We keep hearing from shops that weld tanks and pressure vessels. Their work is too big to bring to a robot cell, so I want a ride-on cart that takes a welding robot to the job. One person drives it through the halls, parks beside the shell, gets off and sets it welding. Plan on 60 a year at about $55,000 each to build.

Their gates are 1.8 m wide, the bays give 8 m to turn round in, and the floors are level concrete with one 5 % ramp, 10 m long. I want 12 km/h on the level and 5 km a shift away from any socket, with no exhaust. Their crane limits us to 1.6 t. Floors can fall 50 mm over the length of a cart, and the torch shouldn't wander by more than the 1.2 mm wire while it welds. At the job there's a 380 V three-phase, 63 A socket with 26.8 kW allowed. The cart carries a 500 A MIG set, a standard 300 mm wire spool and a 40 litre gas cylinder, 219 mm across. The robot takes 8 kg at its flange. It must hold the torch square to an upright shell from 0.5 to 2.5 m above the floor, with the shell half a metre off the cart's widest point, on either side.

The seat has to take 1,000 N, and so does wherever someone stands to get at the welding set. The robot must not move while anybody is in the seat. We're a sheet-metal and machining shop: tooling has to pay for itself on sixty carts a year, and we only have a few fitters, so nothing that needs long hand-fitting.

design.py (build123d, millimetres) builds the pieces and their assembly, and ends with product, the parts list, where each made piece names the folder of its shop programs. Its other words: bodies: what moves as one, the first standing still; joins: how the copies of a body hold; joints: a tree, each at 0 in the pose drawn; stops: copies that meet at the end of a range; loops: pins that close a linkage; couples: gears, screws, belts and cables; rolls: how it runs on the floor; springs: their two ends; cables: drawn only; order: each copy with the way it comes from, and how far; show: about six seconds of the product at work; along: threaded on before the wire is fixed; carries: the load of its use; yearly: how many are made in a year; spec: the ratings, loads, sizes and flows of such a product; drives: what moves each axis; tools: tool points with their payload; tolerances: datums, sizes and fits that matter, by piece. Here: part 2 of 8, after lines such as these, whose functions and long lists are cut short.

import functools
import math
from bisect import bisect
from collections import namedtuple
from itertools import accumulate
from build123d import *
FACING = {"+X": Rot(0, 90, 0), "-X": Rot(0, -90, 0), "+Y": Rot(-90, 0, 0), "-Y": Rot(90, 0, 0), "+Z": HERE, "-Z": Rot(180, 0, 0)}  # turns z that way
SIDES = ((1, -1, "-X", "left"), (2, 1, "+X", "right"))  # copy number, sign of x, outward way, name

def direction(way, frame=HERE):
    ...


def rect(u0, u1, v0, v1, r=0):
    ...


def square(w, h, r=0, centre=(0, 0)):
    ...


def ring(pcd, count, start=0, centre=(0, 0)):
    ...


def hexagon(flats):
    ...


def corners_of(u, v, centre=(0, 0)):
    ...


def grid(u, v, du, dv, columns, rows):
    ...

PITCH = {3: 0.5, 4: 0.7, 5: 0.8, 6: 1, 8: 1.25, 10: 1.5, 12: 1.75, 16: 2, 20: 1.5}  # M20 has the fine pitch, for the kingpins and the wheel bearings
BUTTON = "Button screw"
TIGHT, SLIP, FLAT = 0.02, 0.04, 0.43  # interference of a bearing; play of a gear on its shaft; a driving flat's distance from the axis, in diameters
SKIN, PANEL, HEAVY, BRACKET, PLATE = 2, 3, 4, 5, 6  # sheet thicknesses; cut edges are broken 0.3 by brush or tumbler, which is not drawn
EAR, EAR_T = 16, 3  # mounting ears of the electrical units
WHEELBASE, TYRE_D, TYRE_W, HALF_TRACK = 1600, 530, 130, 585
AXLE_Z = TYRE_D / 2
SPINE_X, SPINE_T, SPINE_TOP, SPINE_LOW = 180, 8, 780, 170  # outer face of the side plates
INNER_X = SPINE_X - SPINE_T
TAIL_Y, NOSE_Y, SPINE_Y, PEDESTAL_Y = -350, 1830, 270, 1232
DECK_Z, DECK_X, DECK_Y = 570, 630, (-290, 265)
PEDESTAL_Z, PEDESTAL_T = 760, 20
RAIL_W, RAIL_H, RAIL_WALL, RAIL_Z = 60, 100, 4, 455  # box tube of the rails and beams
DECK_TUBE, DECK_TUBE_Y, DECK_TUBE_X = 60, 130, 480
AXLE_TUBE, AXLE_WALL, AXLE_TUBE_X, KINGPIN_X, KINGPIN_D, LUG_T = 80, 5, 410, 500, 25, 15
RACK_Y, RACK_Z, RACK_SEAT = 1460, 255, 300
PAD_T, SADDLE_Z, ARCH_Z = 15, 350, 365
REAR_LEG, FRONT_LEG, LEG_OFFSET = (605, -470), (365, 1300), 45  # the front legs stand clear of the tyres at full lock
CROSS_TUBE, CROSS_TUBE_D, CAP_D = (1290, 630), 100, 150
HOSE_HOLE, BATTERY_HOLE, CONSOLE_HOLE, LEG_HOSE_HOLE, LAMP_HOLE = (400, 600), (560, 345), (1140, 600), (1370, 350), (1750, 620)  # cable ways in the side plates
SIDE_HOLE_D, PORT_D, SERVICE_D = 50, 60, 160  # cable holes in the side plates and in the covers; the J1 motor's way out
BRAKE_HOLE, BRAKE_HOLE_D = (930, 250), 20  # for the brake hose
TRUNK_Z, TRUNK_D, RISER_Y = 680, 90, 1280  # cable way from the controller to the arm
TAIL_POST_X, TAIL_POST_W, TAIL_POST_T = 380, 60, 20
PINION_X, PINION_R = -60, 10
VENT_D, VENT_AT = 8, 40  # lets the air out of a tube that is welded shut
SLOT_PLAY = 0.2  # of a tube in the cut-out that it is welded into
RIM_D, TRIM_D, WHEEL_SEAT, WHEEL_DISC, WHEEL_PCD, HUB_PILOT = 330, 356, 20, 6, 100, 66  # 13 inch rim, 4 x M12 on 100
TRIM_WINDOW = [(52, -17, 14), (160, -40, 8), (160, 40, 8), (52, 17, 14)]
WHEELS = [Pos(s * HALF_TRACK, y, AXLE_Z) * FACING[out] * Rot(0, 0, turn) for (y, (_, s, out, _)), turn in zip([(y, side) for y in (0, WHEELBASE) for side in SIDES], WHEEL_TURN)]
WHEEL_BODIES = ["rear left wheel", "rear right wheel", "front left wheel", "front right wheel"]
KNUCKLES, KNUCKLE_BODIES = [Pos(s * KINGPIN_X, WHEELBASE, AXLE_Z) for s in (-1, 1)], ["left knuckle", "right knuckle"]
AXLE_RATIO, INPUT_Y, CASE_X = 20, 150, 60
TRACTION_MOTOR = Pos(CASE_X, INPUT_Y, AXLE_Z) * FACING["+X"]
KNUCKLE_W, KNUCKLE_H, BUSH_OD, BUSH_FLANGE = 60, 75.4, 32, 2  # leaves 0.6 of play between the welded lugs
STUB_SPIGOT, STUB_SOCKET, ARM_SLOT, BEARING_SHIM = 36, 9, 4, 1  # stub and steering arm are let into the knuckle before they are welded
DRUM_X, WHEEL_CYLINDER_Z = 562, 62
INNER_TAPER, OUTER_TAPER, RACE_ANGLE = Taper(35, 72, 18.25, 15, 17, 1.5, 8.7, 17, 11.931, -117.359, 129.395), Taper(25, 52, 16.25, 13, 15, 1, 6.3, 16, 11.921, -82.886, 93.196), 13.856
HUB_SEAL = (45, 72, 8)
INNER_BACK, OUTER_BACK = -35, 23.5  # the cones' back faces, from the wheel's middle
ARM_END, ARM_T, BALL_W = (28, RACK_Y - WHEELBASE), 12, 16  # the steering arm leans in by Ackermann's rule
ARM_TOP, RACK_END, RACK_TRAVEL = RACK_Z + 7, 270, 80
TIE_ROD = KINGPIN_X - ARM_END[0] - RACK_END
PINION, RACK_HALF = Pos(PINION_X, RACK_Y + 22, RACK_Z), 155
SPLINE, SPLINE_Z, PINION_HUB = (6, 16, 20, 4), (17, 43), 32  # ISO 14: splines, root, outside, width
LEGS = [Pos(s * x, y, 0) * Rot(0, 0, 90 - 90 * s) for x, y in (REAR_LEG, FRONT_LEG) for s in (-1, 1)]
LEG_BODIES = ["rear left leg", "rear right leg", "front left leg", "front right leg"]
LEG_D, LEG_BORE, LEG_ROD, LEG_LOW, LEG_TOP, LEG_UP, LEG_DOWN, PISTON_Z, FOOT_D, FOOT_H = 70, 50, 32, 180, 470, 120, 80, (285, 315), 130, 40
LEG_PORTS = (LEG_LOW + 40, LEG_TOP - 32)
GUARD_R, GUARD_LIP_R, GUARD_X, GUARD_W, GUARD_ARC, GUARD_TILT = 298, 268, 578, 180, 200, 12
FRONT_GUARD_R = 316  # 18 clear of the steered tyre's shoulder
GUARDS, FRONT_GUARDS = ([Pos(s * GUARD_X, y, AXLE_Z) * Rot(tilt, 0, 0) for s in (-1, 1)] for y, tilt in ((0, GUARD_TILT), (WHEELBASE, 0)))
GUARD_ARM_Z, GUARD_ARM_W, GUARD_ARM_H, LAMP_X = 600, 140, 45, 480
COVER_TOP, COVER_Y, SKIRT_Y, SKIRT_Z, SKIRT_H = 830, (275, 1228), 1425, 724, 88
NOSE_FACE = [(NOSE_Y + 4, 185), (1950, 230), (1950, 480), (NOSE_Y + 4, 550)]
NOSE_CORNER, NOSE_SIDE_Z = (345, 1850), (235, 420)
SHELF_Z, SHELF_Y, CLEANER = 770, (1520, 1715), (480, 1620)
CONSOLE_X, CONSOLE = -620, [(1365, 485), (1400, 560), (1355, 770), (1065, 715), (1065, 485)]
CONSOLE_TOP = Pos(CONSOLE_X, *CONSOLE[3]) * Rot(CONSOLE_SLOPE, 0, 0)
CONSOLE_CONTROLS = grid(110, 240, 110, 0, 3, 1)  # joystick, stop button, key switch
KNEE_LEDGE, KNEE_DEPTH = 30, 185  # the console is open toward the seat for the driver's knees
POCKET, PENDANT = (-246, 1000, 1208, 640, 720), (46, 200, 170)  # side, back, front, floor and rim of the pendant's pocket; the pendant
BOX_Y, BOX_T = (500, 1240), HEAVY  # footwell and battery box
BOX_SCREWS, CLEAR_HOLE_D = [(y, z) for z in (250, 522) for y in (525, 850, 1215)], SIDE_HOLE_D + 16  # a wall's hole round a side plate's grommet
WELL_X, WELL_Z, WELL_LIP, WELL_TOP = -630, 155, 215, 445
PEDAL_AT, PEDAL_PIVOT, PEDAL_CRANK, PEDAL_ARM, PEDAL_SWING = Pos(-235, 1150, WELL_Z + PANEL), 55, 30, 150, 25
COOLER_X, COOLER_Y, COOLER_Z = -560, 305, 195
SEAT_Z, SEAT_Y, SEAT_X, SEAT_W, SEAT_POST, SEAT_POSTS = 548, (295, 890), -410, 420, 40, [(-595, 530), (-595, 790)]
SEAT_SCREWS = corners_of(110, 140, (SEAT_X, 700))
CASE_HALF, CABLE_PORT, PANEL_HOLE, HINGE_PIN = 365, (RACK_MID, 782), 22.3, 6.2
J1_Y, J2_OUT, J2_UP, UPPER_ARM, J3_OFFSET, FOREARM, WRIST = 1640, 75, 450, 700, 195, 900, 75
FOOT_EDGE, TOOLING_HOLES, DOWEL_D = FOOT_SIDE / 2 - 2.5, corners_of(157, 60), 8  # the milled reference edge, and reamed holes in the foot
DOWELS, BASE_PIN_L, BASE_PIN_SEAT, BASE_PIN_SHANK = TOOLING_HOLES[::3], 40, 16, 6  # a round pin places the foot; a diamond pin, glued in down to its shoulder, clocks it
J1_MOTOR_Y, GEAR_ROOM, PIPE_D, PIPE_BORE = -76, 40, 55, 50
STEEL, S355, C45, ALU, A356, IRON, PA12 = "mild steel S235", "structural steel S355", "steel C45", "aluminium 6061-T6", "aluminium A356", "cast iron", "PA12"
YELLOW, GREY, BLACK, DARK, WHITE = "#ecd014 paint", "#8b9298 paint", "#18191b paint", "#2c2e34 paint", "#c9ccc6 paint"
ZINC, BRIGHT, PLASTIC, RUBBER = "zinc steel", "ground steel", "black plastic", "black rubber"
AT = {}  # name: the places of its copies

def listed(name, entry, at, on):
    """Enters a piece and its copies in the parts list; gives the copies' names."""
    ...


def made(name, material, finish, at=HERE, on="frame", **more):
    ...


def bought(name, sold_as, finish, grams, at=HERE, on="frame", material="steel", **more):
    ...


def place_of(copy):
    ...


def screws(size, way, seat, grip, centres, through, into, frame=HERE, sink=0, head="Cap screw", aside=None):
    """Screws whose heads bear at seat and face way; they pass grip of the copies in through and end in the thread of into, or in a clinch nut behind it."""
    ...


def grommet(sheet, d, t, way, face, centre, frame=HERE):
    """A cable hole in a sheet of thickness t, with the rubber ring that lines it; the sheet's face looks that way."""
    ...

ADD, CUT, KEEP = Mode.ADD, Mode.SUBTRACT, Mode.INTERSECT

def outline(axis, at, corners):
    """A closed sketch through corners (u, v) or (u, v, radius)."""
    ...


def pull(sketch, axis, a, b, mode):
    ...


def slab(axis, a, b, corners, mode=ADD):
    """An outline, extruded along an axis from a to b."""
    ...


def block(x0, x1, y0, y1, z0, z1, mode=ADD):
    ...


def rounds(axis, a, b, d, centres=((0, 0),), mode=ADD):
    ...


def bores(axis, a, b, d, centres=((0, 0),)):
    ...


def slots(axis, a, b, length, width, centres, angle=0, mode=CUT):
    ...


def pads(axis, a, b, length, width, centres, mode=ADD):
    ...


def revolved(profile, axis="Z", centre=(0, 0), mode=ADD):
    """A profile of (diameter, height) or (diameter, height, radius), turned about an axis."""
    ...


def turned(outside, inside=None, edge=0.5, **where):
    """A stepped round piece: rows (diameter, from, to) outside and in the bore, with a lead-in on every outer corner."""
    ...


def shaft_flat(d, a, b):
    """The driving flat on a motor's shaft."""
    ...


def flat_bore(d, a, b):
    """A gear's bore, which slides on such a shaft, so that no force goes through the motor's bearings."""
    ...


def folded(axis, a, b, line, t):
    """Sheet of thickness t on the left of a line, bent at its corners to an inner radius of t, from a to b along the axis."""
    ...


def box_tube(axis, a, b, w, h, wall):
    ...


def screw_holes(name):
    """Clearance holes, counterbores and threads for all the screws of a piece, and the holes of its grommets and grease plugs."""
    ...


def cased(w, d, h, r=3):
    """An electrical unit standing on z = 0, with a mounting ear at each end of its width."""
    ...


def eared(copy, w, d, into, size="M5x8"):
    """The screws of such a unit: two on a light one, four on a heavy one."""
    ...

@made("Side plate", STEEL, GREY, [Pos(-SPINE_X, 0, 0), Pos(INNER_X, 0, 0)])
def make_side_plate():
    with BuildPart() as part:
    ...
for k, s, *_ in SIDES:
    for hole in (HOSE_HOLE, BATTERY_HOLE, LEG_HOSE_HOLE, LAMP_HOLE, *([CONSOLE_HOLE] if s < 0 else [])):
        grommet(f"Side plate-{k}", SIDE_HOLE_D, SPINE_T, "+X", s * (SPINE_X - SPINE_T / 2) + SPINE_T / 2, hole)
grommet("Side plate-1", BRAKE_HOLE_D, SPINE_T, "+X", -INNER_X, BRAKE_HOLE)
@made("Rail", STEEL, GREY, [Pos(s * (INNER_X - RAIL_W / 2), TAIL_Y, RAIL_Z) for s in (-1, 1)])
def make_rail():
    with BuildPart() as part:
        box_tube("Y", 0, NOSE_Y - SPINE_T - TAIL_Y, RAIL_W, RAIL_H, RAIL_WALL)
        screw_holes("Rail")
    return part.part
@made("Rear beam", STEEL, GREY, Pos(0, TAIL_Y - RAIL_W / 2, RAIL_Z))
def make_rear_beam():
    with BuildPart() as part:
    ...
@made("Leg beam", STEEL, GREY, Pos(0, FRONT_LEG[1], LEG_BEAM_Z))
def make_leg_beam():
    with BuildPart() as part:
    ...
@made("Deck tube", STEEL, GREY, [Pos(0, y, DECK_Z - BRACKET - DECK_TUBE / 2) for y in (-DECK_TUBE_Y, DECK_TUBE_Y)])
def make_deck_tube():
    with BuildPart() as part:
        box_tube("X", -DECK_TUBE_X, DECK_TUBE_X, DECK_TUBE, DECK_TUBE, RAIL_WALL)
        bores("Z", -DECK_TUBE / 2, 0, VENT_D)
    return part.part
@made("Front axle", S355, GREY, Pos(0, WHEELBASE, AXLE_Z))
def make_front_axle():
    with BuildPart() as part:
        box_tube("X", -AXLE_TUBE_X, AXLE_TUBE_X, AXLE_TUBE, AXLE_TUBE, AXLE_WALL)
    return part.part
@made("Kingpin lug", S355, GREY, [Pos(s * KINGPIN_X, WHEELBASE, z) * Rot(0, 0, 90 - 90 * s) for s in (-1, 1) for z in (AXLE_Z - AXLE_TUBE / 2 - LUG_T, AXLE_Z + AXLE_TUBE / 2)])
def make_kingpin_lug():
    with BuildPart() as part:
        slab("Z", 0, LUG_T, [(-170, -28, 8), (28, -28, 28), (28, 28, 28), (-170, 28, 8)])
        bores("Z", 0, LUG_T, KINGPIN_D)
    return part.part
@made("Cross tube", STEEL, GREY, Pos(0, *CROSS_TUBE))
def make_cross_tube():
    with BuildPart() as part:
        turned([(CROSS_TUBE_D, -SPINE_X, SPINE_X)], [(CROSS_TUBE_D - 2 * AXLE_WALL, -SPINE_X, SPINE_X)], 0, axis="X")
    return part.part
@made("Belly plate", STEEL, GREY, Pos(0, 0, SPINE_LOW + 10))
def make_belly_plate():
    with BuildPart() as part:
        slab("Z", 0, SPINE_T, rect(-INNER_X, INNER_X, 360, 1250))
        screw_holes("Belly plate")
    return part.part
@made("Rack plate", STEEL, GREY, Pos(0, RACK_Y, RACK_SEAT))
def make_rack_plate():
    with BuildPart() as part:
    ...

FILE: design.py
@made("Front plate", STEEL, GREY, Pos(0, NOSE_Y - SPINE_T, 0))
def make_front_plate():
    with BuildPart() as part:
        slab("Y", 0, SPINE_T, rect(-INNER_X, INNER_X, 290, PEDESTAL_Z - PEDESTAL_T))
    return part.part


@made("Bulkhead", STEEL, GREY, Pos(0, SPINE_Y + 10, 0))
def make_bulkhead():
    with BuildPart() as part:
        slab("Y", 0, BRACKET, rect(-INNER_X, INNER_X, DECK_Z, SPINE_TOP))
        screw_holes("Bulkhead")
    return part.part


grommet("Bulkhead", TRUNK_D, BRACKET, "-Y", SPINE_Y + 10, (0, TRUNK_Z))


@made("Pedestal", STEEL, GREY, Pos(0, 0, PEDESTAL_Z))
def make_pedestal():
    with BuildPart() as part:
        slab("Z", -PEDESTAL_T, 0, rect(-SPINE_X, SPINE_X, PEDESTAL_Y + 1, NOSE_Y))
        slots("Z", -PEDESTAL_T, 0, 190, 64, [(0, RISER_Y)])
        bores("Z", -PEDESTAL_T, 0, SERVICE_D, [(0, J1_Y + J1_MOTOR_Y)])
        for d, (x, y) in zip((DOWEL_D, BASE_PIN_SHANK), DOWELS):
            bores("Z", -PEDESTAL_T, 0, d, [(x, J1_Y + y)])
        screw_holes("Pedestal")
    return part.part


@made("Deck", STEEL, GREY, Pos(0, 0, DECK_Z))
def make_deck():
    with BuildPart() as part:
        slab("Z", -BRACKET, 0, rect(-DECK_X + 4, DECK_X - 4, *DECK_Y, 5))
        screw_holes("Deck")
    return part.part


@made("Axle pad", STEEL, GREY, [Pos(s * (SPINE_X - SPINE_T / 2), 0, SADDLE_Z) for s in (-1, 1)])
def make_axle_pad():
    with BuildPart() as part:
        slab("Z", 0, PAD_T, square(100, 150, 8))
        screw_holes("Axle pad")
    return part.part


@made("Rear leg plate", STEEL, GREY, [Pos(s * (REAR_LEG[0] - LEG_OFFSET - PAD_T / 2), REAR_LEG[1], 0) for s in (-1, 1)])
def make_rear_leg_plate():
    with BuildPart() as part:
        slab("X", -PAD_T / 2, PAD_T / 2, [(-60, 210, 10), (100, 210, 30), (135, 400, 30), (135, 520, 10), (20, 520, 20), (-60, 430, 20)])
        screw_holes("Rear leg plate")
    return part.part


@made("Front leg plate", STEEL, GREY, [Pos(s * (FRONT_LEG[0] - LEG_OFFSET - PAD_T / 2), FRONT_LEG[1], 0) for s in (-1, 1)])
def make_front_leg_plate():
    with BuildPart() as part:
        slab("X", -PAD_T / 2, PAD_T / 2, rect(-57, 57, 245, 420, 8))
        screw_holes("Front leg plate")
    return part.part


@made("Tail pad", STEEL, GREY, [Pos(s * TAIL_POST_X, TAIL_Y - RAIL_W, RAIL_Z) for s in (-1, 1)])
def make_tail_pad():
    with BuildPart() as part:
        slab("Y", -TAIL_POST_T, 0, square(TAIL_POST_W, RAIL_H - 20, 4))
        screw_holes("Tail pad")
    return part.part


@made("Mudguard pad", STEEL, GREY, [Pos(s * (DECK_TUBE_X + SPINE_T / 2), 0, DECK_Z - BRACKET) for s in (-1, 1)])
def make_mudguard_pad():
    with BuildPart() as part:
        slab("X", -SPINE_T / 2, SPINE_T / 2, [(-170, -80, 10), (170, -80, 10), (170, 0), (-170, 0)])
        screw_holes("Mudguard pad")
    return part.part


@made("Tube cap", STEEL, DARK, [Pos(s * SPINE_X, *CROSS_TUBE) * FACING[out] for _, s, out, _ in SIDES])
def make_tube_cap():
    with BuildPart() as part:
        turned([(CROSS_TUBE_D - 10.5, -4, 0), (CAP_D, 0, 10), (70, 10, 24)], [(20, -4, 24)], 1)
        screw_holes("Tube cap")
    return part.part


for k, *_ in SIDES:
    screws("M8x20", "+Z", 10, 10, ring(CAP_D - 24, 8, 22.5), f"Tube cap-{k}", f"Side plate-{k}", place_of(f"Tube cap-{k}"))

# ======================================================================== wheels, axles, steering and legs
# Every screw of the running gear and of the arm goes in with thread-locker, which is not drawn

WHEEL = "steel wheel 13 x 4.5 with tyre 530 x 130"


@bought("Tyre", WHEEL, RUBBER, 6500, WHEELS, WHEEL_BODIES, "rubber NR")
def make_tyre():
    with BuildPart() as part:
        w = TYRE_W / 2
        grooves = [p for z in (-28, 0, 28) for p in ((TYRE_D, z - 3), (TYRE_D - 10, z - 3), (TYRE_D - 10, z + 3), (TYRE_D, z + 3))]
        revolved([(RIM_D, 12 - w), (TRIM_D + 1, 12 - w), (430, -w - 1, 80), (TYRE_D, 5 - w, 22), *grooves, (TYRE_D, w - 5, 22), (430, w + 1, 80), (TRIM_D + 1, w - 12), (RIM_D, w - 12),
                  (RIM_D, w - 24), (420, w - 12, 30), (TYRE_D - 30, w - 18, 12), (TYRE_D - 30, 18 - w, 12), (420, 12 - w, 30), (RIM_D, 24 - w)])
    return part.part


@bought("Rim", WHEEL, BLACK, 6000, WHEELS, WHEEL_BODIES)
def make_rim():
    with BuildPart() as part:
        w = TYRE_W / 2 - 12
        turned([(TRIM_D, -w - 4, -w), (RIM_D, -w, w), (TRIM_D, w, w + 4)], [(RIM_D - 8, -w - 4, WHEEL_SEAT), (HUB_PILOT + 0.2, WHEEL_SEAT, WHEEL_SEAT + WHEEL_DISC), (RIM_D - 8, WHEEL_SEAT + WHEEL_DISC, w + 4)], 0)
        screw_holes("Rim")
    return part.part


@bought("Wheel trim", "wheel trim 13 inch, four windows, with spring ring", "#c4c6ca plastic", 450, WHEELS, WHEEL_BODIES, "ABS")
def make_wheel_trim():
    with BuildPart() as part:
        revolved([(0, 70), (90, 70, 200), (TRIM_D, 61), (TRIM_D, 57), (RIM_D - 8, 57), (RIM_D - 8, 38), (RIM_D - 14, 38), (RIM_D - 14, 58), (90, 66, 200), (0, 66)])
        for c, s in ring(2, 4):
            turn = lambda corners: [(u * c - v * s, u * s + v * c, r) for u, v, r in corners]
            slab("Z", 57, 72, turn(TRIM_WINDOW), CUT)
            slab("Z", 58, 63, turn([(70, -8, 6), (164, -22, 0), (164, 22, 0), (70, 8, 6)]))  # the tongue in each window
            slab("Z", 57, 64, turn(rect(84, 150, -4, 4, 3)), CUT)
    return part.part


TRANSAXLE = "transaxle gearbox 20 to 1 with differential and hydraulic drum brakes, 1200 kg"


@bought("Transaxle", TRANSAXLE, BLACK, 42000, Pos(0, 0, AXLE_Z))
def make_transaxle():
    with BuildPart() as part:
        slab("X", -CASE_X, CASE_X, [(-132, -140, 124), (INPUT_Y + 104, -100, 98), (INPUT_Y + 104, 100, 98), (-132, 140, 124)])
        turned([(200, -572, -DRUM_X), (70, -DRUM_X, -90), (96, -90, 90), (70, 90, DRUM_X), (200, DRUM_X, 572)], axis="X", edge=0)
        for s in (-1, 1):
            rounds("X", s * (DRUM_X - 20), s * DRUM_X, 22, [(0, WHEEL_CYLINDER_Z)])  # port of the wheel cylinder
        saddles = [(s * (SPINE_X - SPINE_T / 2), 0) for s in (-1, 1)]
        pads("Z", 0, SADDLE_Z - AXLE_Z, 70, 70, saddles)
        pads("Z", SADDLE_Z - AXLE_Z - PAD_T, SADDLE_Z - AXLE_Z, 100, 140, saddles)
        bores("X", -572, 572, 31)
        bores("X", -45, 25, 242)
        bores("X", -20.2, 20.2, 60, [(INPUT_Y, 0)])
        bores("X", 0, CASE_X, 36.2, [(INPUT_Y, 0)])
        screw_holes("Transaxle")
    return part.part


def half_shaft():
    turned([(30, 0.5 - HALF_TRACK, -10), (180, -10, WHEEL_SEAT), (HUB_PILOT, WHEEL_SEAT, WHEEL_SEAT + 12)], edge=0)


@bought("Left half shaft", TRANSAXLE, "blackened steel", 12000, WHEELS[0], WHEEL_BODIES[0])
def make_left_half_shaft():
    with BuildPart() as part:
        half_shaft()
        turned([(120, -20 - HALF_TRACK, -12 - HALF_TRACK), (240, -12 - HALF_TRACK, 12 - HALF_TRACK), (120, 12 - HALF_TRACK, 44 - HALF_TRACK)], edge=0)  # differential with its crown wheel
        bores("Z", -21 - HALF_TRACK, 0.5 - HALF_TRACK, 31)
        screw_holes("Left half shaft")
    return part.part


@bought("Right half shaft", TRANSAXLE, "blackened steel", 7000, WHEELS[1], WHEEL_BODIES[1])
def make_right_half_shaft():
    with BuildPart() as part:
        half_shaft()
        bores("Z", -HALF_TRACK, 1.5 - HALF_TRACK, 40)
        screw_holes("Right half shaft")
    return part.part


@bought("Axle input gear", TRANSAXLE, BRIGHT, 1200, TRACTION_MOTOR, "traction rotor")
def make_axle_input_gear():
    with BuildPart() as part:
        turned([(58, -CASE_X - 20, -CASE_X + 20), (36, -CASE_X + 20, -4)], edge=0)
        flat_bore(22, -40, -4)
    return part.part


TRACTION = "AC traction motor 48 V 2.2 kW 3000 rpm with speed sensor and power-off brake"


@bought("Traction motor", TRACTION, "cast aluminium", 17000, TRACTION_MOTOR, material="aluminium")
def make_traction_motor():
    with BuildPart() as part:
        fins = [row for z in range(30, 250, 22) for row in ((160, z, z + 14), (150, z + 14, z + 22))]
        turned([(200, 0, 12), (150, 12, 30), *fins, (140, 250, 300), (70, 300, 325)], [(22.4, 0, 30), (92, 30, 230), (22.4, 230, 310), (0, 310, 325)], 0)
        block(-30, 30, 60, 100, 170, 240)  # terminal box
        screw_holes("Traction motor")
    return part.part


@bought("Traction rotor", TRACTION, BRIGHT, 7000, TRACTION_MOTOR, "traction rotor")
def make_traction_rotor():
    with BuildPart() as part:
        turned([(22, -38, 30.5), (91, 30.5, 229.5), (22, 229.5, 305)], edge=0)
        shaft_flat(22, -38, -3)
    return part.part


screws("M8x25", "+Z", 12, 12, ring(180, 4, 45), "Traction motor", "Transaxle", TRACTION_MOTOR)
for k, s, *_ in SIDES:
    screws("M12x30", "-Z", SADDLE_Z - PAD_T, PAD_T, corners_of(30, 52, (s * (SPINE_X - SPINE_T / 2), 0)), "Transaxle", f"Axle pad-{k}")


ARM_Z = ARM_TOP - ARM_T / 2


@made("Knuckle", S355, BLACK, [KNUCKLES[0] * Rot(0, 0, 180), KNUCKLES[1]], KNUCKLE_BODIES)
def make_knuckle():
    """Bored for its bushes after welding. It has a slot on each side, so that it serves left and right."""
    with BuildPart() as part:
        half = KNUCKLE_W / 2
        slab("Z", -KNUCKLE_H / 2, KNUCKLE_H / 2, square(KNUCKLE_W, KNUCKLE_W))
        bores("Z", -KNUCKLE_H / 2, KNUCKLE_H / 2, BUSH_OD)
        bores("X", half - STUB_SOCKET, half, STUB_SPIGOT)
        pads("X", -half, half, 2 * ARM_SLOT, ARM_T + SLOT_PLAY, [(s * half, ARM_Z - AXLE_Z) for s in (-1, 1)], CUT)
    return part.part


STUB_ROOT, HUB_BACK, HUB_FRONT = KINGPIN_X + KNUCKLE_W / 2 - HALF_TRACK, INNER_BACK - HUB_SEAL[2] - 1, WHEEL_SEAT + 10
INNER_SEAT, OUTER_SEAT = INNER_BACK + INNER_TAPER.width, OUTER_BACK - OUTER_TAPER.width  # the cups' shoulders


@made("Stub axle", S355, "blackened steel", WHEELS[2:], KNUCKLE_BODIES, threads=[{"male": True, "d": 20, "pitch": PITCH[20], "from": [0, 0, OUTER_BACK + 1], "to": [0, 0, 52]}])
def make_stub_axle():
    with BuildPart() as part:
        turned([(STUB_SPIGOT + 2 * TIGHT, STUB_ROOT - STUB_SOCKET + 0.5, STUB_ROOT), (48, STUB_ROOT, HUB_BACK - 1), (HUB_SEAL[0], HUB_BACK - 1, INNER_BACK), (INNER_TAPER.bore, INNER_BACK, -10), (OUTER_TAPER.bore, -10, OUTER_BACK - 3), (20, OUTER_BACK - 3, 52)])
    return part.part


@made("Steering arm", S355, BLACK, [Pos(-KINGPIN_X, WHEELBASE, ARM_Z), Pos(KINGPIN_X, WHEELBASE, ARM_Z) * Rot(0, 180, 0)], KNUCKLE_BODIES)
def make_steering_arm():
    with BuildPart() as part:
        (x, y), root = ARM_END, ARM_SLOT - KNUCKLE_W / 2
        slab("Z", -ARM_T / 2, ARM_T / 2, [(-22, root), (x - 14, y - 18, 14), (x + 20, y - 18, 14), (20, root)])
        screw_holes("Steering arm")
    return part.part


@bought("Kingpin bush", "flanged bronze bush 25 x 32 x 25, with graphite plugs", "bronze", 75, [k * FACING[way] * Pos(0, 0, KNUCKLE_H / 2) for k in KNUCKLES for way in ("-Z", "+Z")], [b for b in KNUCKLE_BODIES for _ in "12"], "bronze")
def make_kingpin_bush():
    with BuildPart() as part:
        turned([(BUSH_OD + 2 * TIGHT, -23, 0), (44, 0, BUSH_FLANGE)], [(KINGPIN_D + 0.04, -23, BUSH_FLANGE)], 0.3)
    return part.part


LUG_FACE = AXLE_TUBE / 2 + LUG_T


@made("Kingpin", C45, BRIGHT, KNUCKLES, threads=[{"male": True, "d": 20, "pitch": PITCH[20], "from": [0, 0, -LUG_FACE - 2], "to": [0, 0, -LUG_FACE - 30]}])
def make_kingpin():
    with BuildPart() as part:
        shoulder = 0.2 - LUG_FACE  # the washer stops on it, so the nut can't bend the lugs onto the knuckle
        turned([(20, -LUG_FACE - 30, shoulder), (KINGPIN_D - 0.03, shoulder, LUG_FACE), (36, LUG_FACE, LUG_FACE + 8)])
        pads("Z", LUG_FACE, LUG_FACE + 8, 6, 36, [(-18, 0), (18, 0)], CUT)  # flats for a 30 spanner
    return part.part


NUT_SEATS = [*(k * FACING["-Z"] * Pos(0, 0, LUG_FACE) for k in KNUCKLES), *(w * Pos(0, 0, OUTER_BACK) for w in WHEELS[2:])]
listed("Washer M20", {"bought": "ISO7089 M20"}, NUT_SEATS, ["frame", "frame", *KNUCKLE_BODIES])
listed("Lock nut M20", {"bought": "ISO10511 M20x1.5"}, [p * Pos(0, 0, 3) for p in NUT_SEATS], ["frame", "frame", *KNUCKLE_BODIES])


@functools.cache
def make_washer_m20():
    with BuildPart() as part:
        turned([(37, 0, 3)], [(21, 0, 3)], 0)
    return part.part


@functools.cache
def make_lock_nut_m20():
    with BuildPart() as part:
        slab("Z", 0, 18, hexagon(30))
        rounds("Z", 18, 24, 28)
        bores("Z", 0, 24, 20)
    return part.part


@made("Front hub", C45, "blackened steel", WHEELS[2:], WHEEL_BODIES[2:])
def make_front_hub():
    with BuildPart() as part:
        turned([(86, HUB_BACK, WHEEL_SEAT - 15), (130, WHEEL_SEAT - 15, WHEEL_SEAT), (HUB_PILOT, WHEEL_SEAT, HUB_FRONT)],
               [(INNER_TAPER.outside - 2 * TIGHT, HUB_BACK, INNER_SEAT), (62, INNER_SEAT, INNER_SEAT + 6), (45, INNER_SEAT + 6, OUTER_SEAT), (OUTER_TAPER.outside - 2 * TIGHT, OUTER_SEAT, HUB_FRONT)])
        screw_holes("Front hub")
    return part.part


def taper_cup(b):
    """The outer ring of a taper roller bearing, with its back on z = 0."""
    race = lambda z: 2 * (z - b.apex) * math.tan(math.radians(RACE_ANGLE)) + 0.08
    revolved([(race(0), 0), (b.outside, 0, b.corner), (b.outside, b.cup), (race(b.cup), b.cup)])


def taper_cone(b):
    """The inner ring, with its cage and rollers."""
    half, lean, long = math.radians(RACE_ANGLE - b.lean), math.radians(b.lean), 0.68 * b.cone
    low, high, front = b.width - 0.87 * b.cone, b.width - 0.19 * b.cone, b.width - b.cone
    small, large = (2 * (z - b.apex) * math.tan(lean - half) + 0.1 for z in (low, high))
    cage, flare, wall = (b.bore + b.outside) / 2 + 0.4 * b.roller, 0.82 * b.cone * math.tan(lean), 0.24 * b.roller
    start, end = ((low + high) / 2 + s * 0.41 * b.cone for s in (-1, 1))
    revolved([(cage - flare - wall, start), (cage - flare, start), (cage + flare, end), (cage + flare - wall, end)])
    with Locations(*[Rot(0, 0, 360 * k / b.rollers) * Pos(0, 0, b.apex) * Rot(0, b.lean, 0) * Pos(0, 0, b.reach) for k in range(b.rollers)]):
        Cone((b.reach - long / 2) * math.tan(half), (b.reach + long / 2) * math.tan(half), long)
    revolved([(b.bore, front), (small + wall, front), (small + wall, low), (small, low), (large, high), (large + 0.7 * b.roller, high), (large + 0.7 * b.roller, b.width), (b.bore, b.width, b.corner)])


INNER_BEARING, INNER_BEARINGS = "taper roller bearing 30207, 35 x 72 x 18.25", [w * Pos(0, 0, INNER_SEAT) * FACING["-Z"] for w in WHEELS[2:]]
OUTER_BEARING, OUTER_BEARINGS = "taper roller bearing 30205, 25 x 52 x 16.25", [w * Pos(0, 0, OUTER_SEAT) for w in WHEELS[2:]]


@bought("Inner bearing cup", INNER_BEARING, BRIGHT, 106, INNER_BEARINGS, WHEEL_BODIES[2:], "bearing steel")
def make_inner_bearing_cup():
    with BuildPart() as part:
        taper_cup(INNER_TAPER)
    return part.part


@bought("Inner bearing cone", INNER_BEARING, BRIGHT, 214, INNER_BEARINGS, KNUCKLE_BODIES, "bearing steel")
def make_inner_bearing_cone():
    with BuildPart() as part:
        taper_cone(INNER_TAPER)
    return part.part


@bought("Outer bearing cup", OUTER_BEARING, BRIGHT, 50, OUTER_BEARINGS, WHEEL_BODIES[2:], "bearing steel")
def make_outer_bearing_cup():
    with BuildPart() as part:
        taper_cup(OUTER_TAPER)
    return part.part


@bought("Outer bearing cone", OUTER_BEARING, BRIGHT, 100, OUTER_BEARINGS, KNUCKLE_BODIES, "bearing steel")
def make_outer_bearing_cone():
    with BuildPart() as part:
        taper_cone(OUTER_TAPER)
    return part.part


@made("Bearing spacer", C45, BRIGHT, WHEELS[2:], KNUCKLE_BODIES)
def make_bearing_spacer():
    """The nut draws both cones tight on it and on the shims."""
    with BuildPart() as part:
        a, b = INNER_BACK + INNER_TAPER.cone, OUTER_BACK - OUTER_TAPER.cone - BEARING_SHIM
        turned([(42, a, 0), (33, 0, b)], [(INNER_TAPER.bore + 0.3, a, -9), (OUTER_TAPER.bore + 0.3, -9, b)])
    return part.part


@bought("Bearing shim", "shim rings DIN 988 25 x 35, a pack of 0.5 to 1.5 in steps of 0.05", BRIGHT, 4, [w * Pos(0, 0, OUTER_BACK - OUTER_TAPER.cone) for w in WHEELS[2:]], KNUCKLE_BODIES)
def make_bearing_shim():
    """Picked at each hub for an end play of 0.03 to 0.1."""
    with BuildPart() as part:
        turned([(35, -BEARING_SHIM, 0)], [(OUTER_TAPER.bore + 0.1, -BEARING_SHIM, 0)], 0)
    return part.part


@bought("Hub seal", "shaft seal 45 x 72 x 8, NBR", RUBBER, 35, [w * Pos(0, 0, HUB_BACK) for w in WHEELS[2:]], WHEEL_BODIES[2:], "rubber NBR")
def make_hub_seal():
    with BuildPart() as part:
        lip_seal(*HUB_SEAL)
    return part.part


@bought("Grease cap", "rubber grease cap for a hub bore of 52", RUBBER, 25, [w * Pos(0, 0, HUB_FRONT) for w in WHEELS[2:]], WHEEL_BODIES[2:], "rubber NBR")
def make_grease_cap():
    with BuildPart() as part:
        d = OUTER_TAPER.outside + 1
        revolved([(d - 2, -8), (d, -6), (d, 0), (d + 5, 0), (d + 5, 3), (d - 1, 3), (d - 3, 28, 6), (0, 28), (0, 25), (d - 9, 25, 3), (d - 8, -8)])
    return part.part


def lip_seal(shaft, seat, width):
    lip = 0.99 * shaft - 0.5  # free, before the shaft spreads it
    revolved([(shaft + 2, 0), (seat, 0), (seat, width), (seat - 3, width), (seat - 3, 1.5), (shaft + 3, 1.5), (shaft + 3, width - 0.5), (lip, width - 1), (lip, width - 1.5)])


for k, hub in enumerate(["Left half shaft", "Right half shaft", "Front hub-1", "Front hub-2"]):
    screws("M12x20", "+Z", WHEEL_SEAT + WHEEL_DISC, WHEEL_DISC, ring(WHEEL_PCD, 4), f"Rim-{k + 1}", hub, WHEELS[k], head="Wheel bolt")

RACK = "sealed steering rack and pinion set, 160 stroke between stop collars, splined input"


def splined(a, b, play=0, mode=ADD):
    count, root, outside, width = SPLINE
    with BuildSketch(Plane.XY.offset(a)) as sketch:
        with PolarLocations(root / 2, count):
            Rectangle(outside - root + 1, width + play)
        Circle((outside + play) / 2, mode=KEEP)
        Circle((root + play) / 2)
    pull(sketch.sketch, "Z", a, b, mode)


@bought("Rack housing", RACK, "cast aluminium", 2200, Pos(0, RACK_Y, RACK_Z), material="aluminium")
def make_rack_housing():
    with BuildPart() as part:
        top = RACK_SEAT - RACK_Z
        rounds("X", -RACK_HALF, RACK_HALF, 48)
        rounds("Z", -26, top, 50, [(PINION_X, 22)])
        rounds("Z", top - 14, top, 100, [(PINION_X, 22)])
        pads("Z", 0, top, 36, 40, [(-135, 0), (135, 0)])
        pads("Z", top - 12, top, 36, 100, [(-135, 0), (135, 0)])
        bores("X", -RACK_HALF, RACK_HALF, 28.1)
        bores("Z", SPLINE_Z[0] - 1.5, top, PINION_HUB + 1, [(PINION_X, 22)])
        bores("Z", -18, top, 2 * PINION_R + 1, [(PINION_X, 22)])
        bores("Z", -22, -17, 28, [(PINION_X, 22)])
        screw_holes("Rack housing")
    return part.part


@bought("Steering rack", RACK, BRIGHT, 2400, Pos(0, RACK_Y, RACK_Z), "steering rack")
def make_steering_rack():
    with BuildPart() as part:
        rounds("X", -RACK_END - 18, RACK_END + 18, 28)
        for s in (-1, 1):
            rounds("X", s * (RACK_HALF + RACK_TRAVEL), s * (RACK_HALF + RACK_TRAVEL + 10), 40)  # stop collar
        block(PINION_X - 100, PINION_X + 100, 21.5 - PINION_R, 15, -15, 15, CUT)  # the toothed flat
        pads("Z", ARM_TOP - RACK_Z, 15, 44, 30, [(-RACK_END, 0), (RACK_END, 0)], CUT)
        screw_holes("Steering rack")
    return part.part


@bought("Steering pinion", RACK, BRIGHT, 200, PINION, "steering pinion")
def make_steering_pinion():
    with BuildPart() as part:
        turned([(27.9, -21.95, -17.05), (2 * PINION_R, -17.05, SPLINE_Z[0] - 1), (PINION_HUB, SPLINE_Z[0] - 1, SPLINE_Z[1])])
        splined(SPLINE_Z[0] + 2, SPLINE_Z[1], SLIP, CUT)
    return part.part


STEERING_MOTOR, STEERING_AT = "planetary gear motor 48 V 200 W, 100 to 1, 45 N m, with splined shaft, encoder and brake", PINION * Pos(0, 0, RACK_SEAT - RACK_Z)


@bought("Steering motor", STEERING_MOTOR, BLACK, 3600, STEERING_AT)
def make_steering_motor():
    with BuildPart() as part:
        turned([(100, 0, 8), (72, 8, 80), (66, 80, 190), (50, 190, 215)], [(22.2, 0, 10), (30.2, 10, 40), (0, 40, 215)], 0)
        screw_holes("Steering motor")
    return part.part


@bought("Steering motor shaft", STEERING_MOTOR, BRIGHT, 100, STEERING_AT, "steering pinion")
def make_steering_motor_shaft():
    with BuildPart() as part:
        turned([(22, -1, 10.2), (30, 10.2, 39.8)], edge=0)
        splined(SPLINE_Z[0] + 3 + RACK_Z - RACK_SEAT, -1)
    return part.part


screws("M6x16", "+Z", 8, 8, ring(86, 4, 45), "Steering motor", "Rack housing", STEERING_AT)
screws("M8x20", "-Z", RACK_SEAT - 12, 12, corners_of(135, 37, (0, RACK_Y)), "Rack housing", "Rack plate")

TIE = f"tie rod with two rod ends M12, {TIE_ROD} centres"
BALLS = [Pos(s * x, RACK_Y, ARM_TOP + BALL_W / 2) for s in (-1, 1) for x in (RACK_END, RACK_END + TIE_ROD)]


@bought("Tie rod", TIE, ZINC, 380, [BALLS[0] * Rot(0, 0, 180), BALLS[2]], ["left tie rod", "right tie rod"])
def make_tie_rod():
    with BuildPart() as part:
        turned([(17, 13, 50), (14, 50, TIE_ROD - 50), (17, TIE_ROD - 50, TIE_ROD - 13)], axis="X", edge=0)
        block(0, TIE_ROD, -20, 20, -10, -6, CUT)
        rounds("Z", -6, 6, 32, [(0, 0), (TIE_ROD, 0)])
        with Locations((0, 0, 0), (TIE_ROD, 0, 0)):
            Sphere(11.15, mode=CUT)
    return part.part


@bought("Tie rod ball", TIE, BRIGHT, 25, BALLS, ["steering rack", "left knuckle", "steering rack", "right knuckle"])
def make_tie_rod_ball():
    with BuildPart() as part:
        Sphere(11.1)
        block(-12, 12, -12, 12, -BALL_W / 2, BALL_W / 2, KEEP)
        screw_holes("Tie rod ball")
    return part.part


for k, seat in enumerate(["Steering rack", "Steering arm-1", "Steering rack", "Steering arm-2"]):
    screws("M12x30", "+Z", BALL_W / 2, BALL_W, [(0, 0)], f"Tie rod ball-{k + 1}", seat, BALLS[k])

JACK = "hydraulic cylinder 50 x 32 x 200, double acting, side flange, with holding valve and end switches"


@bought("Leg cylinder", JACK, BLACK, 6500, LEGS)
def make_leg_cylinder():
    with BuildPart() as part:
        turned([(LEG_D, LEG_LOW, LEG_LOW + 25), (LEG_D - 5, LEG_LOW + 25, LEG_TOP - 20), (LEG_D + 4, LEG_TOP - 20, LEG_TOP)], edge=1)
        block(-LEG_OFFSET, -30, -55, 55, 250, 410)
        rounds("Y", -38, 38, 22, [(0, z) for z in LEG_PORTS])
        rounds("X", -44, 0, 22, [(0, z) for z in LEG_PORTS])
        bores("Z", PISTON_Z[0] - LEG_DOWN, PISTON_Z[1] + LEG_UP, LEG_BORE)
        bores("Z", LEG_LOW, PISTON_Z[0], LEG_ROD + 0.1)
        screw_holes("Leg cylinder")
    return part.part


@bought("Leg rod", JACK, "chrome", 2000, LEGS, LEG_BODIES)
def make_leg_rod():
    with BuildPart() as part:
        turned([(LEG_ROD, FOOT_H - 10, PISTON_Z[0]), (LEG_BORE - 0.1, *PISTON_Z)], edge=0)
        screw_holes("Leg rod")
    return part.part


@made("Foot", STEEL, "blackened steel", LEGS, LEG_BODIES)
def make_foot():
    with BuildPart() as part:
        revolved([(0, 0), (FOOT_D - 2, 0), (FOOT_D, 1), (FOOT_D, 9), (54, 18), (54, FOOT_H - 1), (52, FOOT_H), (LEG_ROD + 1.2, FOOT_H), (LEG_ROD + 0.2, FOOT_H - 0.5), (LEG_ROD + 0.2, FOOT_H - 10), (0, FOOT_H - 10)])
        screw_holes("Foot")
    return part.part


for k, plate in enumerate(["Rear leg plate-1", "Rear leg plate-2", "Front leg plate-1", "Front leg plate-2"]):
    screws("M10x30", "+X", -30, LEG_OFFSET - 30, corners_of(43, 60, (0, 330)), f"Leg cylinder-{k + 1}", plate, LEGS[k])
    screws("M12x35", "-Z", 14, FOOT_H - 24, [(0, 0)], f"Foot-{k + 1}", f"Leg rod-{k + 1}", LEGS[k], sink=14)

# ======================================================================== mudguards and lamps


def sector(x0, x1, r0, r1):
    revolve(outline("Y", 0, rect(x0, x1, r0, r1)).moved(Rot(-GUARD_ARC / 2, 0, 0)), Axis.X, GUARD_ARC)


@made("Mudguard", STEEL, YELLOW, GUARDS)
def make_mudguard():
    with BuildPart() as part:
        sector(-GUARD_W / 2, GUARD_W / 2, GUARD_R - SKIN, GUARD_R)
    return part.part


@made("Mudguard lip", STEEL, YELLOW, [g * Pos(s * (GUARD_W - SKIN) / 2, 0, 0) for g, s in zip(GUARDS, (-1, 1))])
def make_mudguard_lip():
    with BuildPart() as part:
        sector(-SKIN / 2, SKIN / 2, GUARD_LIP_R, GUARD_R - SKIN)
    return part.part


@made("Front mudguard", STEEL, YELLOW, FRONT_GUARDS)
def make_front_mudguard():
    with BuildPart() as part:
        sector(-GUARD_W / 2, GUARD_W / 2, FRONT_GUARD_R - SKIN, FRONT_GUARD_R)
    return part.part


@made("Front mudguard lip", STEEL, YELLOW, [g * Pos(s * (GUARD_W - SKIN) / 2, 0, 0) for g, s in zip(FRONT_GUARDS, (-1, 1))])
def make_front_mudguard_lip():
    with BuildPart() as part:
        sector(-SKIN / 2, SKIN / 2, FRONT_GUARD_R - GUARD_R + GUARD_LIP_R, FRONT_GUARD_R - SKIN)
    return part.part


@made("Mudguard cheek", STEEL, YELLOW, [Pos(s * (GUARD_X - (GUARD_W - PANEL) / 2), 0, AXLE_Z) for s in (-1, 1)])
def make_mudguard_cheek():
    with BuildPart() as part:
        rounds("X", -PANEL / 2, PANEL / 2, 2 * (GUARD_R - SKIN))
        block(-PANEL, PANEL, -170, 170, 215, GUARD_R, KEEP)
        screw_holes("Mudguard cheek")
    return part.part


@made("Mudguard arm", STEEL, YELLOW, [Pos(s * SPINE_X, WHEELBASE, GUARD_ARM_Z) * Rot(0, 0, 90 - 90 * s) for s in (-1, 1)])
def make_mudguard_arm():
    with BuildPart() as part:
        w, t, reach = GUARD_ARM_W / 2, HEAVY, GUARD_X + 60 - SPINE_X
        low, edge = AXLE_Z + math.sqrt(FRONT_GUARD_R ** 2 - (w - t) ** 2) - GUARD_ARM_Z, GUARD_X - GUARD_W / 2 - SPINE_X - 2  # its legs stand on the mudguard
        folded("X", SPINE_T, reach, [(w, -GUARD_ARM_H), (w, 0), (-w, 0), (-w, -GUARD_ARM_H)], t)
        slab("Y", -w, w, [(edge - 60, -GUARD_ARM_H), (reach, -GUARD_ARM_H), (reach, low), (edge, low)], CUT)
        screw_holes("Mudguard arm")
    return part.part


@made("Mudguard flange", STEEL, YELLOW, AT["Mudguard arm"])
def make_mudguard_flange():
    with BuildPart() as part:
        slab("X", 0, SPINE_T, rect(-GUARD_ARM_W / 2 - 8, GUARD_ARM_W / 2 + 8, -95, 7, 6))
        screw_holes("Mudguard flange")
    return part.part


@bought("Work lamp", "LED work lamp 24 V 27 W", "cast aluminium", 600, [Pos(s * LAMP_X, WHEELBASE + 28, GUARD_ARM_Z) for s in (-1, 1)], material="aluminium")
def make_work_lamp():
    with BuildPart() as part:
        block(-40, 40, -40, 15, 0, EAR_T)
        block(-20, 20, -10, 15, 0, 20)
        slab("Y", -14, 40, rect(-70, 70, 15, 85, 10))
        bores("Y", 35, 40, 26, grid(-45, 35, 30, 30, 4, 2))
        screw_holes("Work lamp")
    return part.part


for k, s, out, _ in SIDES:
    screws("M8x12", out, s * (DECK_TUBE_X + SPINE_T + PANEL), PANEL, [(-70, 505), (70, 505)], f"Mudguard cheek-{k}", f"Mudguard pad-{k}")
    screws("M8x16", out, s * (SPINE_X + SPINE_T), SPINE_T, corners_of(48, 26, (WHEELBASE, 548)), f"Mudguard flange-{k}", f"Side plate-{k}")
    screws("M6x12", "+Z", EAR_T, EAR_T, [(-28, -28), (28, -28)], f"Work lamp-{k}", f"Mudguard arm-{k}", place_of(f"Work lamp-{k}"), head=BUTTON)

# ======================================================================== spine cover, skirt, nose and torch cleaner


@made("Spine cover", STEEL, YELLOW)
def make_spine_cover():
    with BuildPart() as part:
        x = SPINE_X + SKIN
        folded("Y", *COVER_Y, [(x, SPINE_TOP - 25), (x, COVER_TOP), (-x, COVER_TOP), (-x, SPINE_TOP - 25)], SKIN)
        slots("X", -x, x, 36, 8, grid(COVER_Y[0] + 50, 794, 50, 17, 18, 2))
        slots("Z", COVER_TOP - SKIN, COVER_TOP, 90, 10, grid(-110, COVER_Y[0] + 200, 110, 50, 3, 12))
        screw_holes("Spine cover")
    return part.part


@made("Pedestal skirt", STEEL, YELLOW, [Pos(0, 0, SKIRT_Z) * Rot(0, turn, 0) for turn in (180, 0)])
def make_pedestal_skirt():
    with BuildPart() as part:
        x, y = SPINE_X + SKIN, NOSE_Y + 2 * SKIN
        folded("Z", -SKIRT_H / 2, SKIRT_H / 2, [(x, SKIRT_Y), (x, y), (0.25, y)], SKIN)  # in halves, as one U would strike the ram
        slots("X", SPINE_X, x, 44, 12, grid(SKIRT_Y + 60, 0, 32, 0, 10, 1), 90)
        slots("Y", NOSE_Y, y, 44, 12, grid(16, 0, 32, 0, 5, 1), 90)
        screw_holes("Pedestal skirt")
    return part.part


@made("Nose face", STEEL, YELLOW)
def make_nose_face():
    with BuildPart() as part:
        folded("X", -SPINE_X, SPINE_X, NOSE_FACE, PANEL)
    return part.part


@made("Nose cheek", STEEL, YELLOW, [Pos(-SPINE_X - PANEL, 0, 0), Pos(SPINE_X, 0, 0)])
def make_nose_cheek():
    with BuildPart() as part:
        slab("X", 0, PANEL, [(1745, 300, 10), NOSE_FACE[0], (*NOSE_FACE[1], 6), (*NOSE_FACE[2], 6), NOSE_FACE[3], (1745, NOSE_FACE[3][1], 10)])
        screw_holes("Nose cheek")
    return part.part


FACET = Vector(NOSE_CORNER) - Vector(SPINE_X + PANEL, NOSE_FACE[1][0])
FACETS = [Pos(s * (SPINE_X + PANEL), NOSE_FACE[1][0], 0) * Rot(0, 0, math.degrees(math.atan2(FACET.Y, s * FACET.X))) for s in (-1, 1)]


@made("Nose facet", STEEL, YELLOW, [FACETS[0] * Pos(0, -PANEL, 0), FACETS[1]])
def make_nose_facet():
    with BuildPart() as part:
        slab("Y", 0, PANEL, rect(0, FACET.length, *NOSE_SIDE_Z))
        for k in range(7):  # vents, which get shorter toward the corner
            slots("Y", 0, PANEL, 58 - 6 * k, 7, [(30 + 22 * k, 335 - 3 * k)], 60)
    return part.part


@made("Nose corner", STEEL, YELLOW, [Pos(0, 0, NOSE_SIDE_Z[1] - PANEL / 2) * Rot(0, turn, 0) for turn in (180, 0)])
def make_nose_corner():
    with BuildPart() as part:
        slab("Z", -PANEL / 2, PANEL / 2, [(SPINE_X + PANEL, NOSE_CORNER[1]), (*NOSE_CORNER, 2), (SPINE_X + PANEL, NOSE_FACE[1][0], 2)])
    return part.part

@made("Nose wing", STEEL, YELLOW, [Pos(0, NOSE_CORNER[1] - PANEL / 2, 0) * Rot(0, 0, turn) for turn in (180, 0)])
def make_nose_wing():
    with BuildPart() as part:
        x = SPINE_X + PANEL
        slab("Y", -PANEL / 2, PANEL / 2, [(x, NOSE_SIDE_Z[0]), (NOSE_CORNER[0], NOSE_SIDE_Z[0]), (NOSE_CORNER[0], 400, 20), (482, 520, 10), (482, 592, 8), (420, 592, 10), (x, 500)])
        slab("Y", -PANEL, PANEL, [(235, 480, 8), (335, 432, 8), (410, 548, 8)], CUT)
    return part.part


@made("Cleaner shelf", STEEL, GREY)
def make_cleaner_shelf():
    with BuildPart() as part:
        folded("Y", *SHELF_Y, [(580, SHELF_Z), (295, SHELF_Z), (SPINE_X, 670), (SPINE_X, 612)], PLATE)
        screw_holes("Cleaner shelf")
    return part.part


@bought("Torch cleaner", "torch cleaning station 24 V with reamer, sprayer and wire cutter", YELLOW, 9000, Pos(*CLEANER, SHELF_Z))
def make_torch_cleaner():
    with BuildPart() as part:
        cased(150, 140, 305, 6)
        slab("Y", 60, 120, rect(-65, 65, 30, 235, 6))
        rounds("Z", 20, 150, 70, [(20, -100)])  # anti-spatter bottle
        rounds("Z", 150, 175, 28, [(20, -100)])
        bores("Z", 260, 305, 30)
        pads("X", 73, 75, 70, 110, [(0, 120)], CUT)
        screw_holes("Torch cleaner")
    return part.part


eared("Torch cleaner", 150, 140, "Cleaner shelf")
screws("M8x16", "+X", SPINE_X + PLATE, PLATE, [(1545, 636), (1617, 636), (1690, 636)], "Cleaner shelf", "Side plate-2")
for k, s, out, _ in SIDES:
    screws("M6x10", out, s * (SPINE_X + SKIN), SKIN, [(320, 767), (1100, 767)], "Spine cover", f"Side plate-{k}", head=BUTTON)
    screws("M6x10", out, s * (SPINE_X + SKIN), SKIN, [(SKIRT_Y + 22, SKIRT_Z), (1803, SKIRT_Z)], f"Pedestal skirt-{k}", f"Side plate-{k}", head=BUTTON)
    screws("M8x12", out, s * (SPINE_X + PANEL), PANEL, [(1780, 340), (1780, 528)], f"Nose cheek-{k}", f"Side plate-{k}")

# ======================================================================== left side: console, footwell, seat and cooler


@made("Console hood", STEEL, YELLOW)
def make_console_hood():
    with BuildPart() as part:
        folded("X", CONSOLE_X + SKIN, -SPINE_X - PLATE, CONSOLE, SKIN)
        recess = outline("Z", 20, [(KNEE_LEDGE, -100), (-CONSOLE_X, -100), (-CONSOLE_X, KNEE_DEPTH), (KNEE_LEDGE, KNEE_DEPTH, 40)])
        extrude(recess.moved(CONSOLE_TOP), amount=300, dir=direction("-Z", CONSOLE_TOP), mode=CUT)
        with Locations(*[CONSOLE_TOP * Pos(*c) for c in CONSOLE_CONTROLS]):
            Cylinder(PANEL_HOLE / 2, 10, mode=CUT)
        with Locations(Pos(-400, (CONSOLE[1][0] + CONSOLE[2][0]) / 2, (CONSOLE[1][1] + CONSOLE[2][1]) / 2) * Rot(math.degrees(math.atan2(CONSOLE[2][1] - CONSOLE[1][1], CONSOLE[2][0] - CONSOLE[1][0])), 0, 0)):
            Cylinder(35, 10, mode=CUT)  # round opening in the front
    return part.part


@made("Console side", STEEL, YELLOW, Pos(CONSOLE_X, 0, 0))
def make_console_side():
    with BuildPart() as part:
        slab("X", 0, SKIN, [(1290, 485, 10), CONSOLE[0], *((*c, 4) for c in CONSOLE[1:4]), CONSOLE[4], (CONSOLE[4][0], WELL_TOP + 5), (1255, WELL_TOP + 5, 10)])
        slots("X", 0, SKIN, 62, 8, [(1225 + 72 * i, 500 + 19 * j + 38 * i) for i in range(2) for j in range(7)], 28)
        slab("X", 0, SKIN, [(1095, 668, 8), (1190, 672, 5), (1215, 655, 6), (1245, 680, 5), (1290, 680, 8), (1330, 728, 10), (1280, 732, 8), (1255, 704, 5), (1095, 692, 8)], CUT)
    return part.part


@made("Console wall", STEEL, YELLOW, Pos(-SPINE_X - PLATE, 0, 0))
def make_console_wall():
    with BuildPart() as part:
        slab("X", 0, PLATE, [CONSOLE[0], (1440, 560, 10), (1440, 650, 10), (1385, 660), (*CONSOLE[2], 4), (*CONSOLE[3], 4), (1005, 620, 10), (1005, 510, 10), CONSOLE[4]])
        bores("X", 0, PLATE, CAP_D + 6, [CROSS_TUBE])
        bores("X", 0, PLATE, CLEAR_HOLE_D, [CONSOLE_HOLE])
        screw_holes("Console wall")
    return part.part


@made("Pendant pocket", STEEL, YELLOW)
def make_pendant_pocket():
    with BuildPart() as part:
        (side, back, front, floor, rim), wall, relief = POCKET, -SPINE_X - PLATE, 2 * SKIN + 1
        folded("Y", back + relief, front - relief, [(side, rim), (side, floor), (wall, floor)], SKIN)
        folded("X", side + relief, wall, [(back, rim), (back, floor), (front, floor), (front, rim)], SKIN)
    return part.part


PENDANT_AT = Pos((POCKET[0] - SPINE_X - PLATE) / 2, (POCKET[1] + POCKET[2]) / 2, POCKET[3] + SKIN)


@bought("Teach pendant", "teach pendant 24 V with screen, three-position enabling switch, stop button and 6 m of spiral lead", "#303236 plastic", 1000, PENDANT_AT, material="PC-ABS")
def make_teach_pendant():
    with BuildPart() as part:
        thick, wide, high = PENDANT
        slab("X", -thick / 2, thick / 2, rect(-wide / 2, wide / 2, 0, high, 24))
        slab("X", -thick / 2, 2 - thick / 2, rect(-70, 70, 75, 155, 3), CUT)
        pads("X", -thick / 2, 1 - thick / 2, 14, 10, grid(-60, 22, 20, 16, 7, 3), CUT)
        turned([(20, high, high + 8), (32, high + 8, high + 20)], edge=2, centre=(0, 55))
    return part.part


screws("M8x16", "-X", -SPINE_X - PLATE, PLATE, [(1028, 535), (1028, 595), (1420, 600)], "Console wall", "Side plate-1")


@made("Footwell wall", STEEL, YELLOW, Pos(-SPINE_X - BOX_T, 0, 0))
def make_footwell_wall():
    with BuildPart() as part:
        top = SEAT_Z - BOX_T
        slab("X", 0, BOX_T, [(COOLER_Y, COOLER_Z), (BOX_Y[0], COOLER_Z), (BOX_Y[0], WELL_Z), (BOX_Y[1], WELL_Z), (BOX_Y[1], WELL_TOP), (960, WELL_TOP, 20), (SEAT_Y[1] + 15, top, 5), (COOLER_Y, top)])
        bores("X", 0, BOX_T, CLEAR_HOLE_D, [BATTERY_HOLE])
        bores("X", 0, BOX_T, BRAKE_HOLE_D + 10, [BRAKE_HOLE])
        screw_holes("Footwell wall")
    return part.part


@made("Footwell floor", STEEL, YELLOW)
def make_footwell_floor():
    with BuildPart() as part:
        folded("X", WELL_X + 2 * PANEL + 1, -SPINE_X - BOX_T, [(BOX_Y[0], WELL_TOP), (BOX_Y[0], WELL_Z), (BOX_Y[1], WELL_Z), (BOX_Y[1], WELL_TOP)], PANEL)
        folded("Y", BOX_Y[0] + 2 * PANEL + 1, BOX_Y[1] - 2 * PANEL - 1, [(WELL_X, WELL_LIP), (WELL_X, WELL_Z), (WELL_X + 40, WELL_Z)], PANEL)
        bores("Z", WELL_Z, WELL_Z + PANEL, 24, SEAT_SCREWS)  # drains, under the seat's screws
        screw_holes("Footwell floor")
    return part.part


grommet("Footwell floor", PORT_D, PANEL, "-Y", BOX_Y[0], (-230, BATTERY_HOLE[1]))

# 500 N on the pedal gives 88 bar, 1130 N m at the two drums and 2.8 m/s2: the cart would stop from 15 km/h in 3 m, and stops from its capped 12 in 2 m
BRAKE = "floor-mounted brake pedal 5 to 1 with master cylinder 19, reservoir, return spring, parking latch and switch"


@bought("Master cylinder", BRAKE, "cast aluminium", 1400, PEDAL_AT, material="aluminium")
def make_master_cylinder():
    with BuildPart() as part:
        axis, stroke = PEDAL_PIVOT - PEDAL_CRANK, PEDAL_CRANK * math.sin(math.radians(PEDAL_SWING))
        slab("Z", 0, BRACKET, rect(-40, 40, -150, 40, 6))
        turned([(16, -165, -150), (42, -150, -8 - stroke)], axis="Y", centre=(0, axis), edge=2)
        turned([(20, axis, 55), (46, 55, 100), (38, 100, 112)], centre=(0, -110), edge=2)  # reservoir
        for s in (-1, 1):
            slab("X", s * 6.2, s * 14, [(-30, BRACKET), (26, BRACKET), (16, PEDAL_PIVOT + 16, 12), (-16, PEDAL_PIVOT + 16, 12), (-30, 40, 6)])
        block(-14, 14, 8, 18, BRACKET, axis + 2)  # the pedal rests on this
        rounds("X", -18, 18, 10, [(0, PEDAL_PIVOT)])
        screw_holes("Master cylinder")
    return part.part


@bought("Brake pedal", BRAKE, BLACK, 550, PEDAL_AT * Pos(0, 0, PEDAL_PIVOT), "brake pedal")
def make_brake_pedal():
    with BuildPart() as part:
        slab("X", -6, 6, [(-8, -PEDAL_CRANK), (8, -PEDAL_CRANK), (8, 0), (-14, PEDAL_ARM), (-28, PEDAL_ARM), (-8, 0)])
        rounds("X", -6, 6, 16, [(0, -PEDAL_CRANK)])
        rounds("X", -6, 6, 24)
        slab("Y", -36, -24, rect(-95, 6, PEDAL_ARM - 28, PEDAL_ARM + 28, 8))
        pads("Y", -36, -34, 101, 4, grid(-44.5, PEDAL_ARM - 15, 0, 10, 1, 4), CUT)
        bores("X", -6, 6, 10.1)
    return part.part


screws("M6x12", "+Z", BRACKET, BRACKET, corners_of(31, 80, (0, -52)), "Master cylinder", "Footwell floor", PEDAL_AT)


@made("Seat post", STEEL, YELLOW, [Pos(x, y, WELL_Z + PANEL) for x, y in SEAT_POSTS])
def make_seat_post():
    with BuildPart() as part:
        box_tube("Z", 0, SEAT_Z - BOX_T - WELL_Z - PANEL, SEAT_POST, SEAT_POST, PANEL)
        bores("Y", 0, SEAT_POST, VENT_D, [(0, VENT_AT)])
    return part.part


@made("Seat plate", STEEL, YELLOW)
def make_seat_plate():
    with BuildPart() as part:
        rim = SEAT_Z - 42
        folded("X", WELL_X + 2 * BOX_T + 1, -SPINE_X - BOX_T - 1, [(SEAT_Y[1], rim), (SEAT_Y[1], SEAT_Z), (SEAT_Y[0], SEAT_Z), (SEAT_Y[0], rim)], BOX_T)
        folded("Y", SEAT_Y[0] + 2 * BOX_T + 2, SEAT_Y[1] - 2 * BOX_T - 1, [(-SPINE_X, SEAT_Z), (WELL_X, SEAT_Z), (WELL_X, rim)], BOX_T)
        screw_holes("Seat plate")
    return part.part
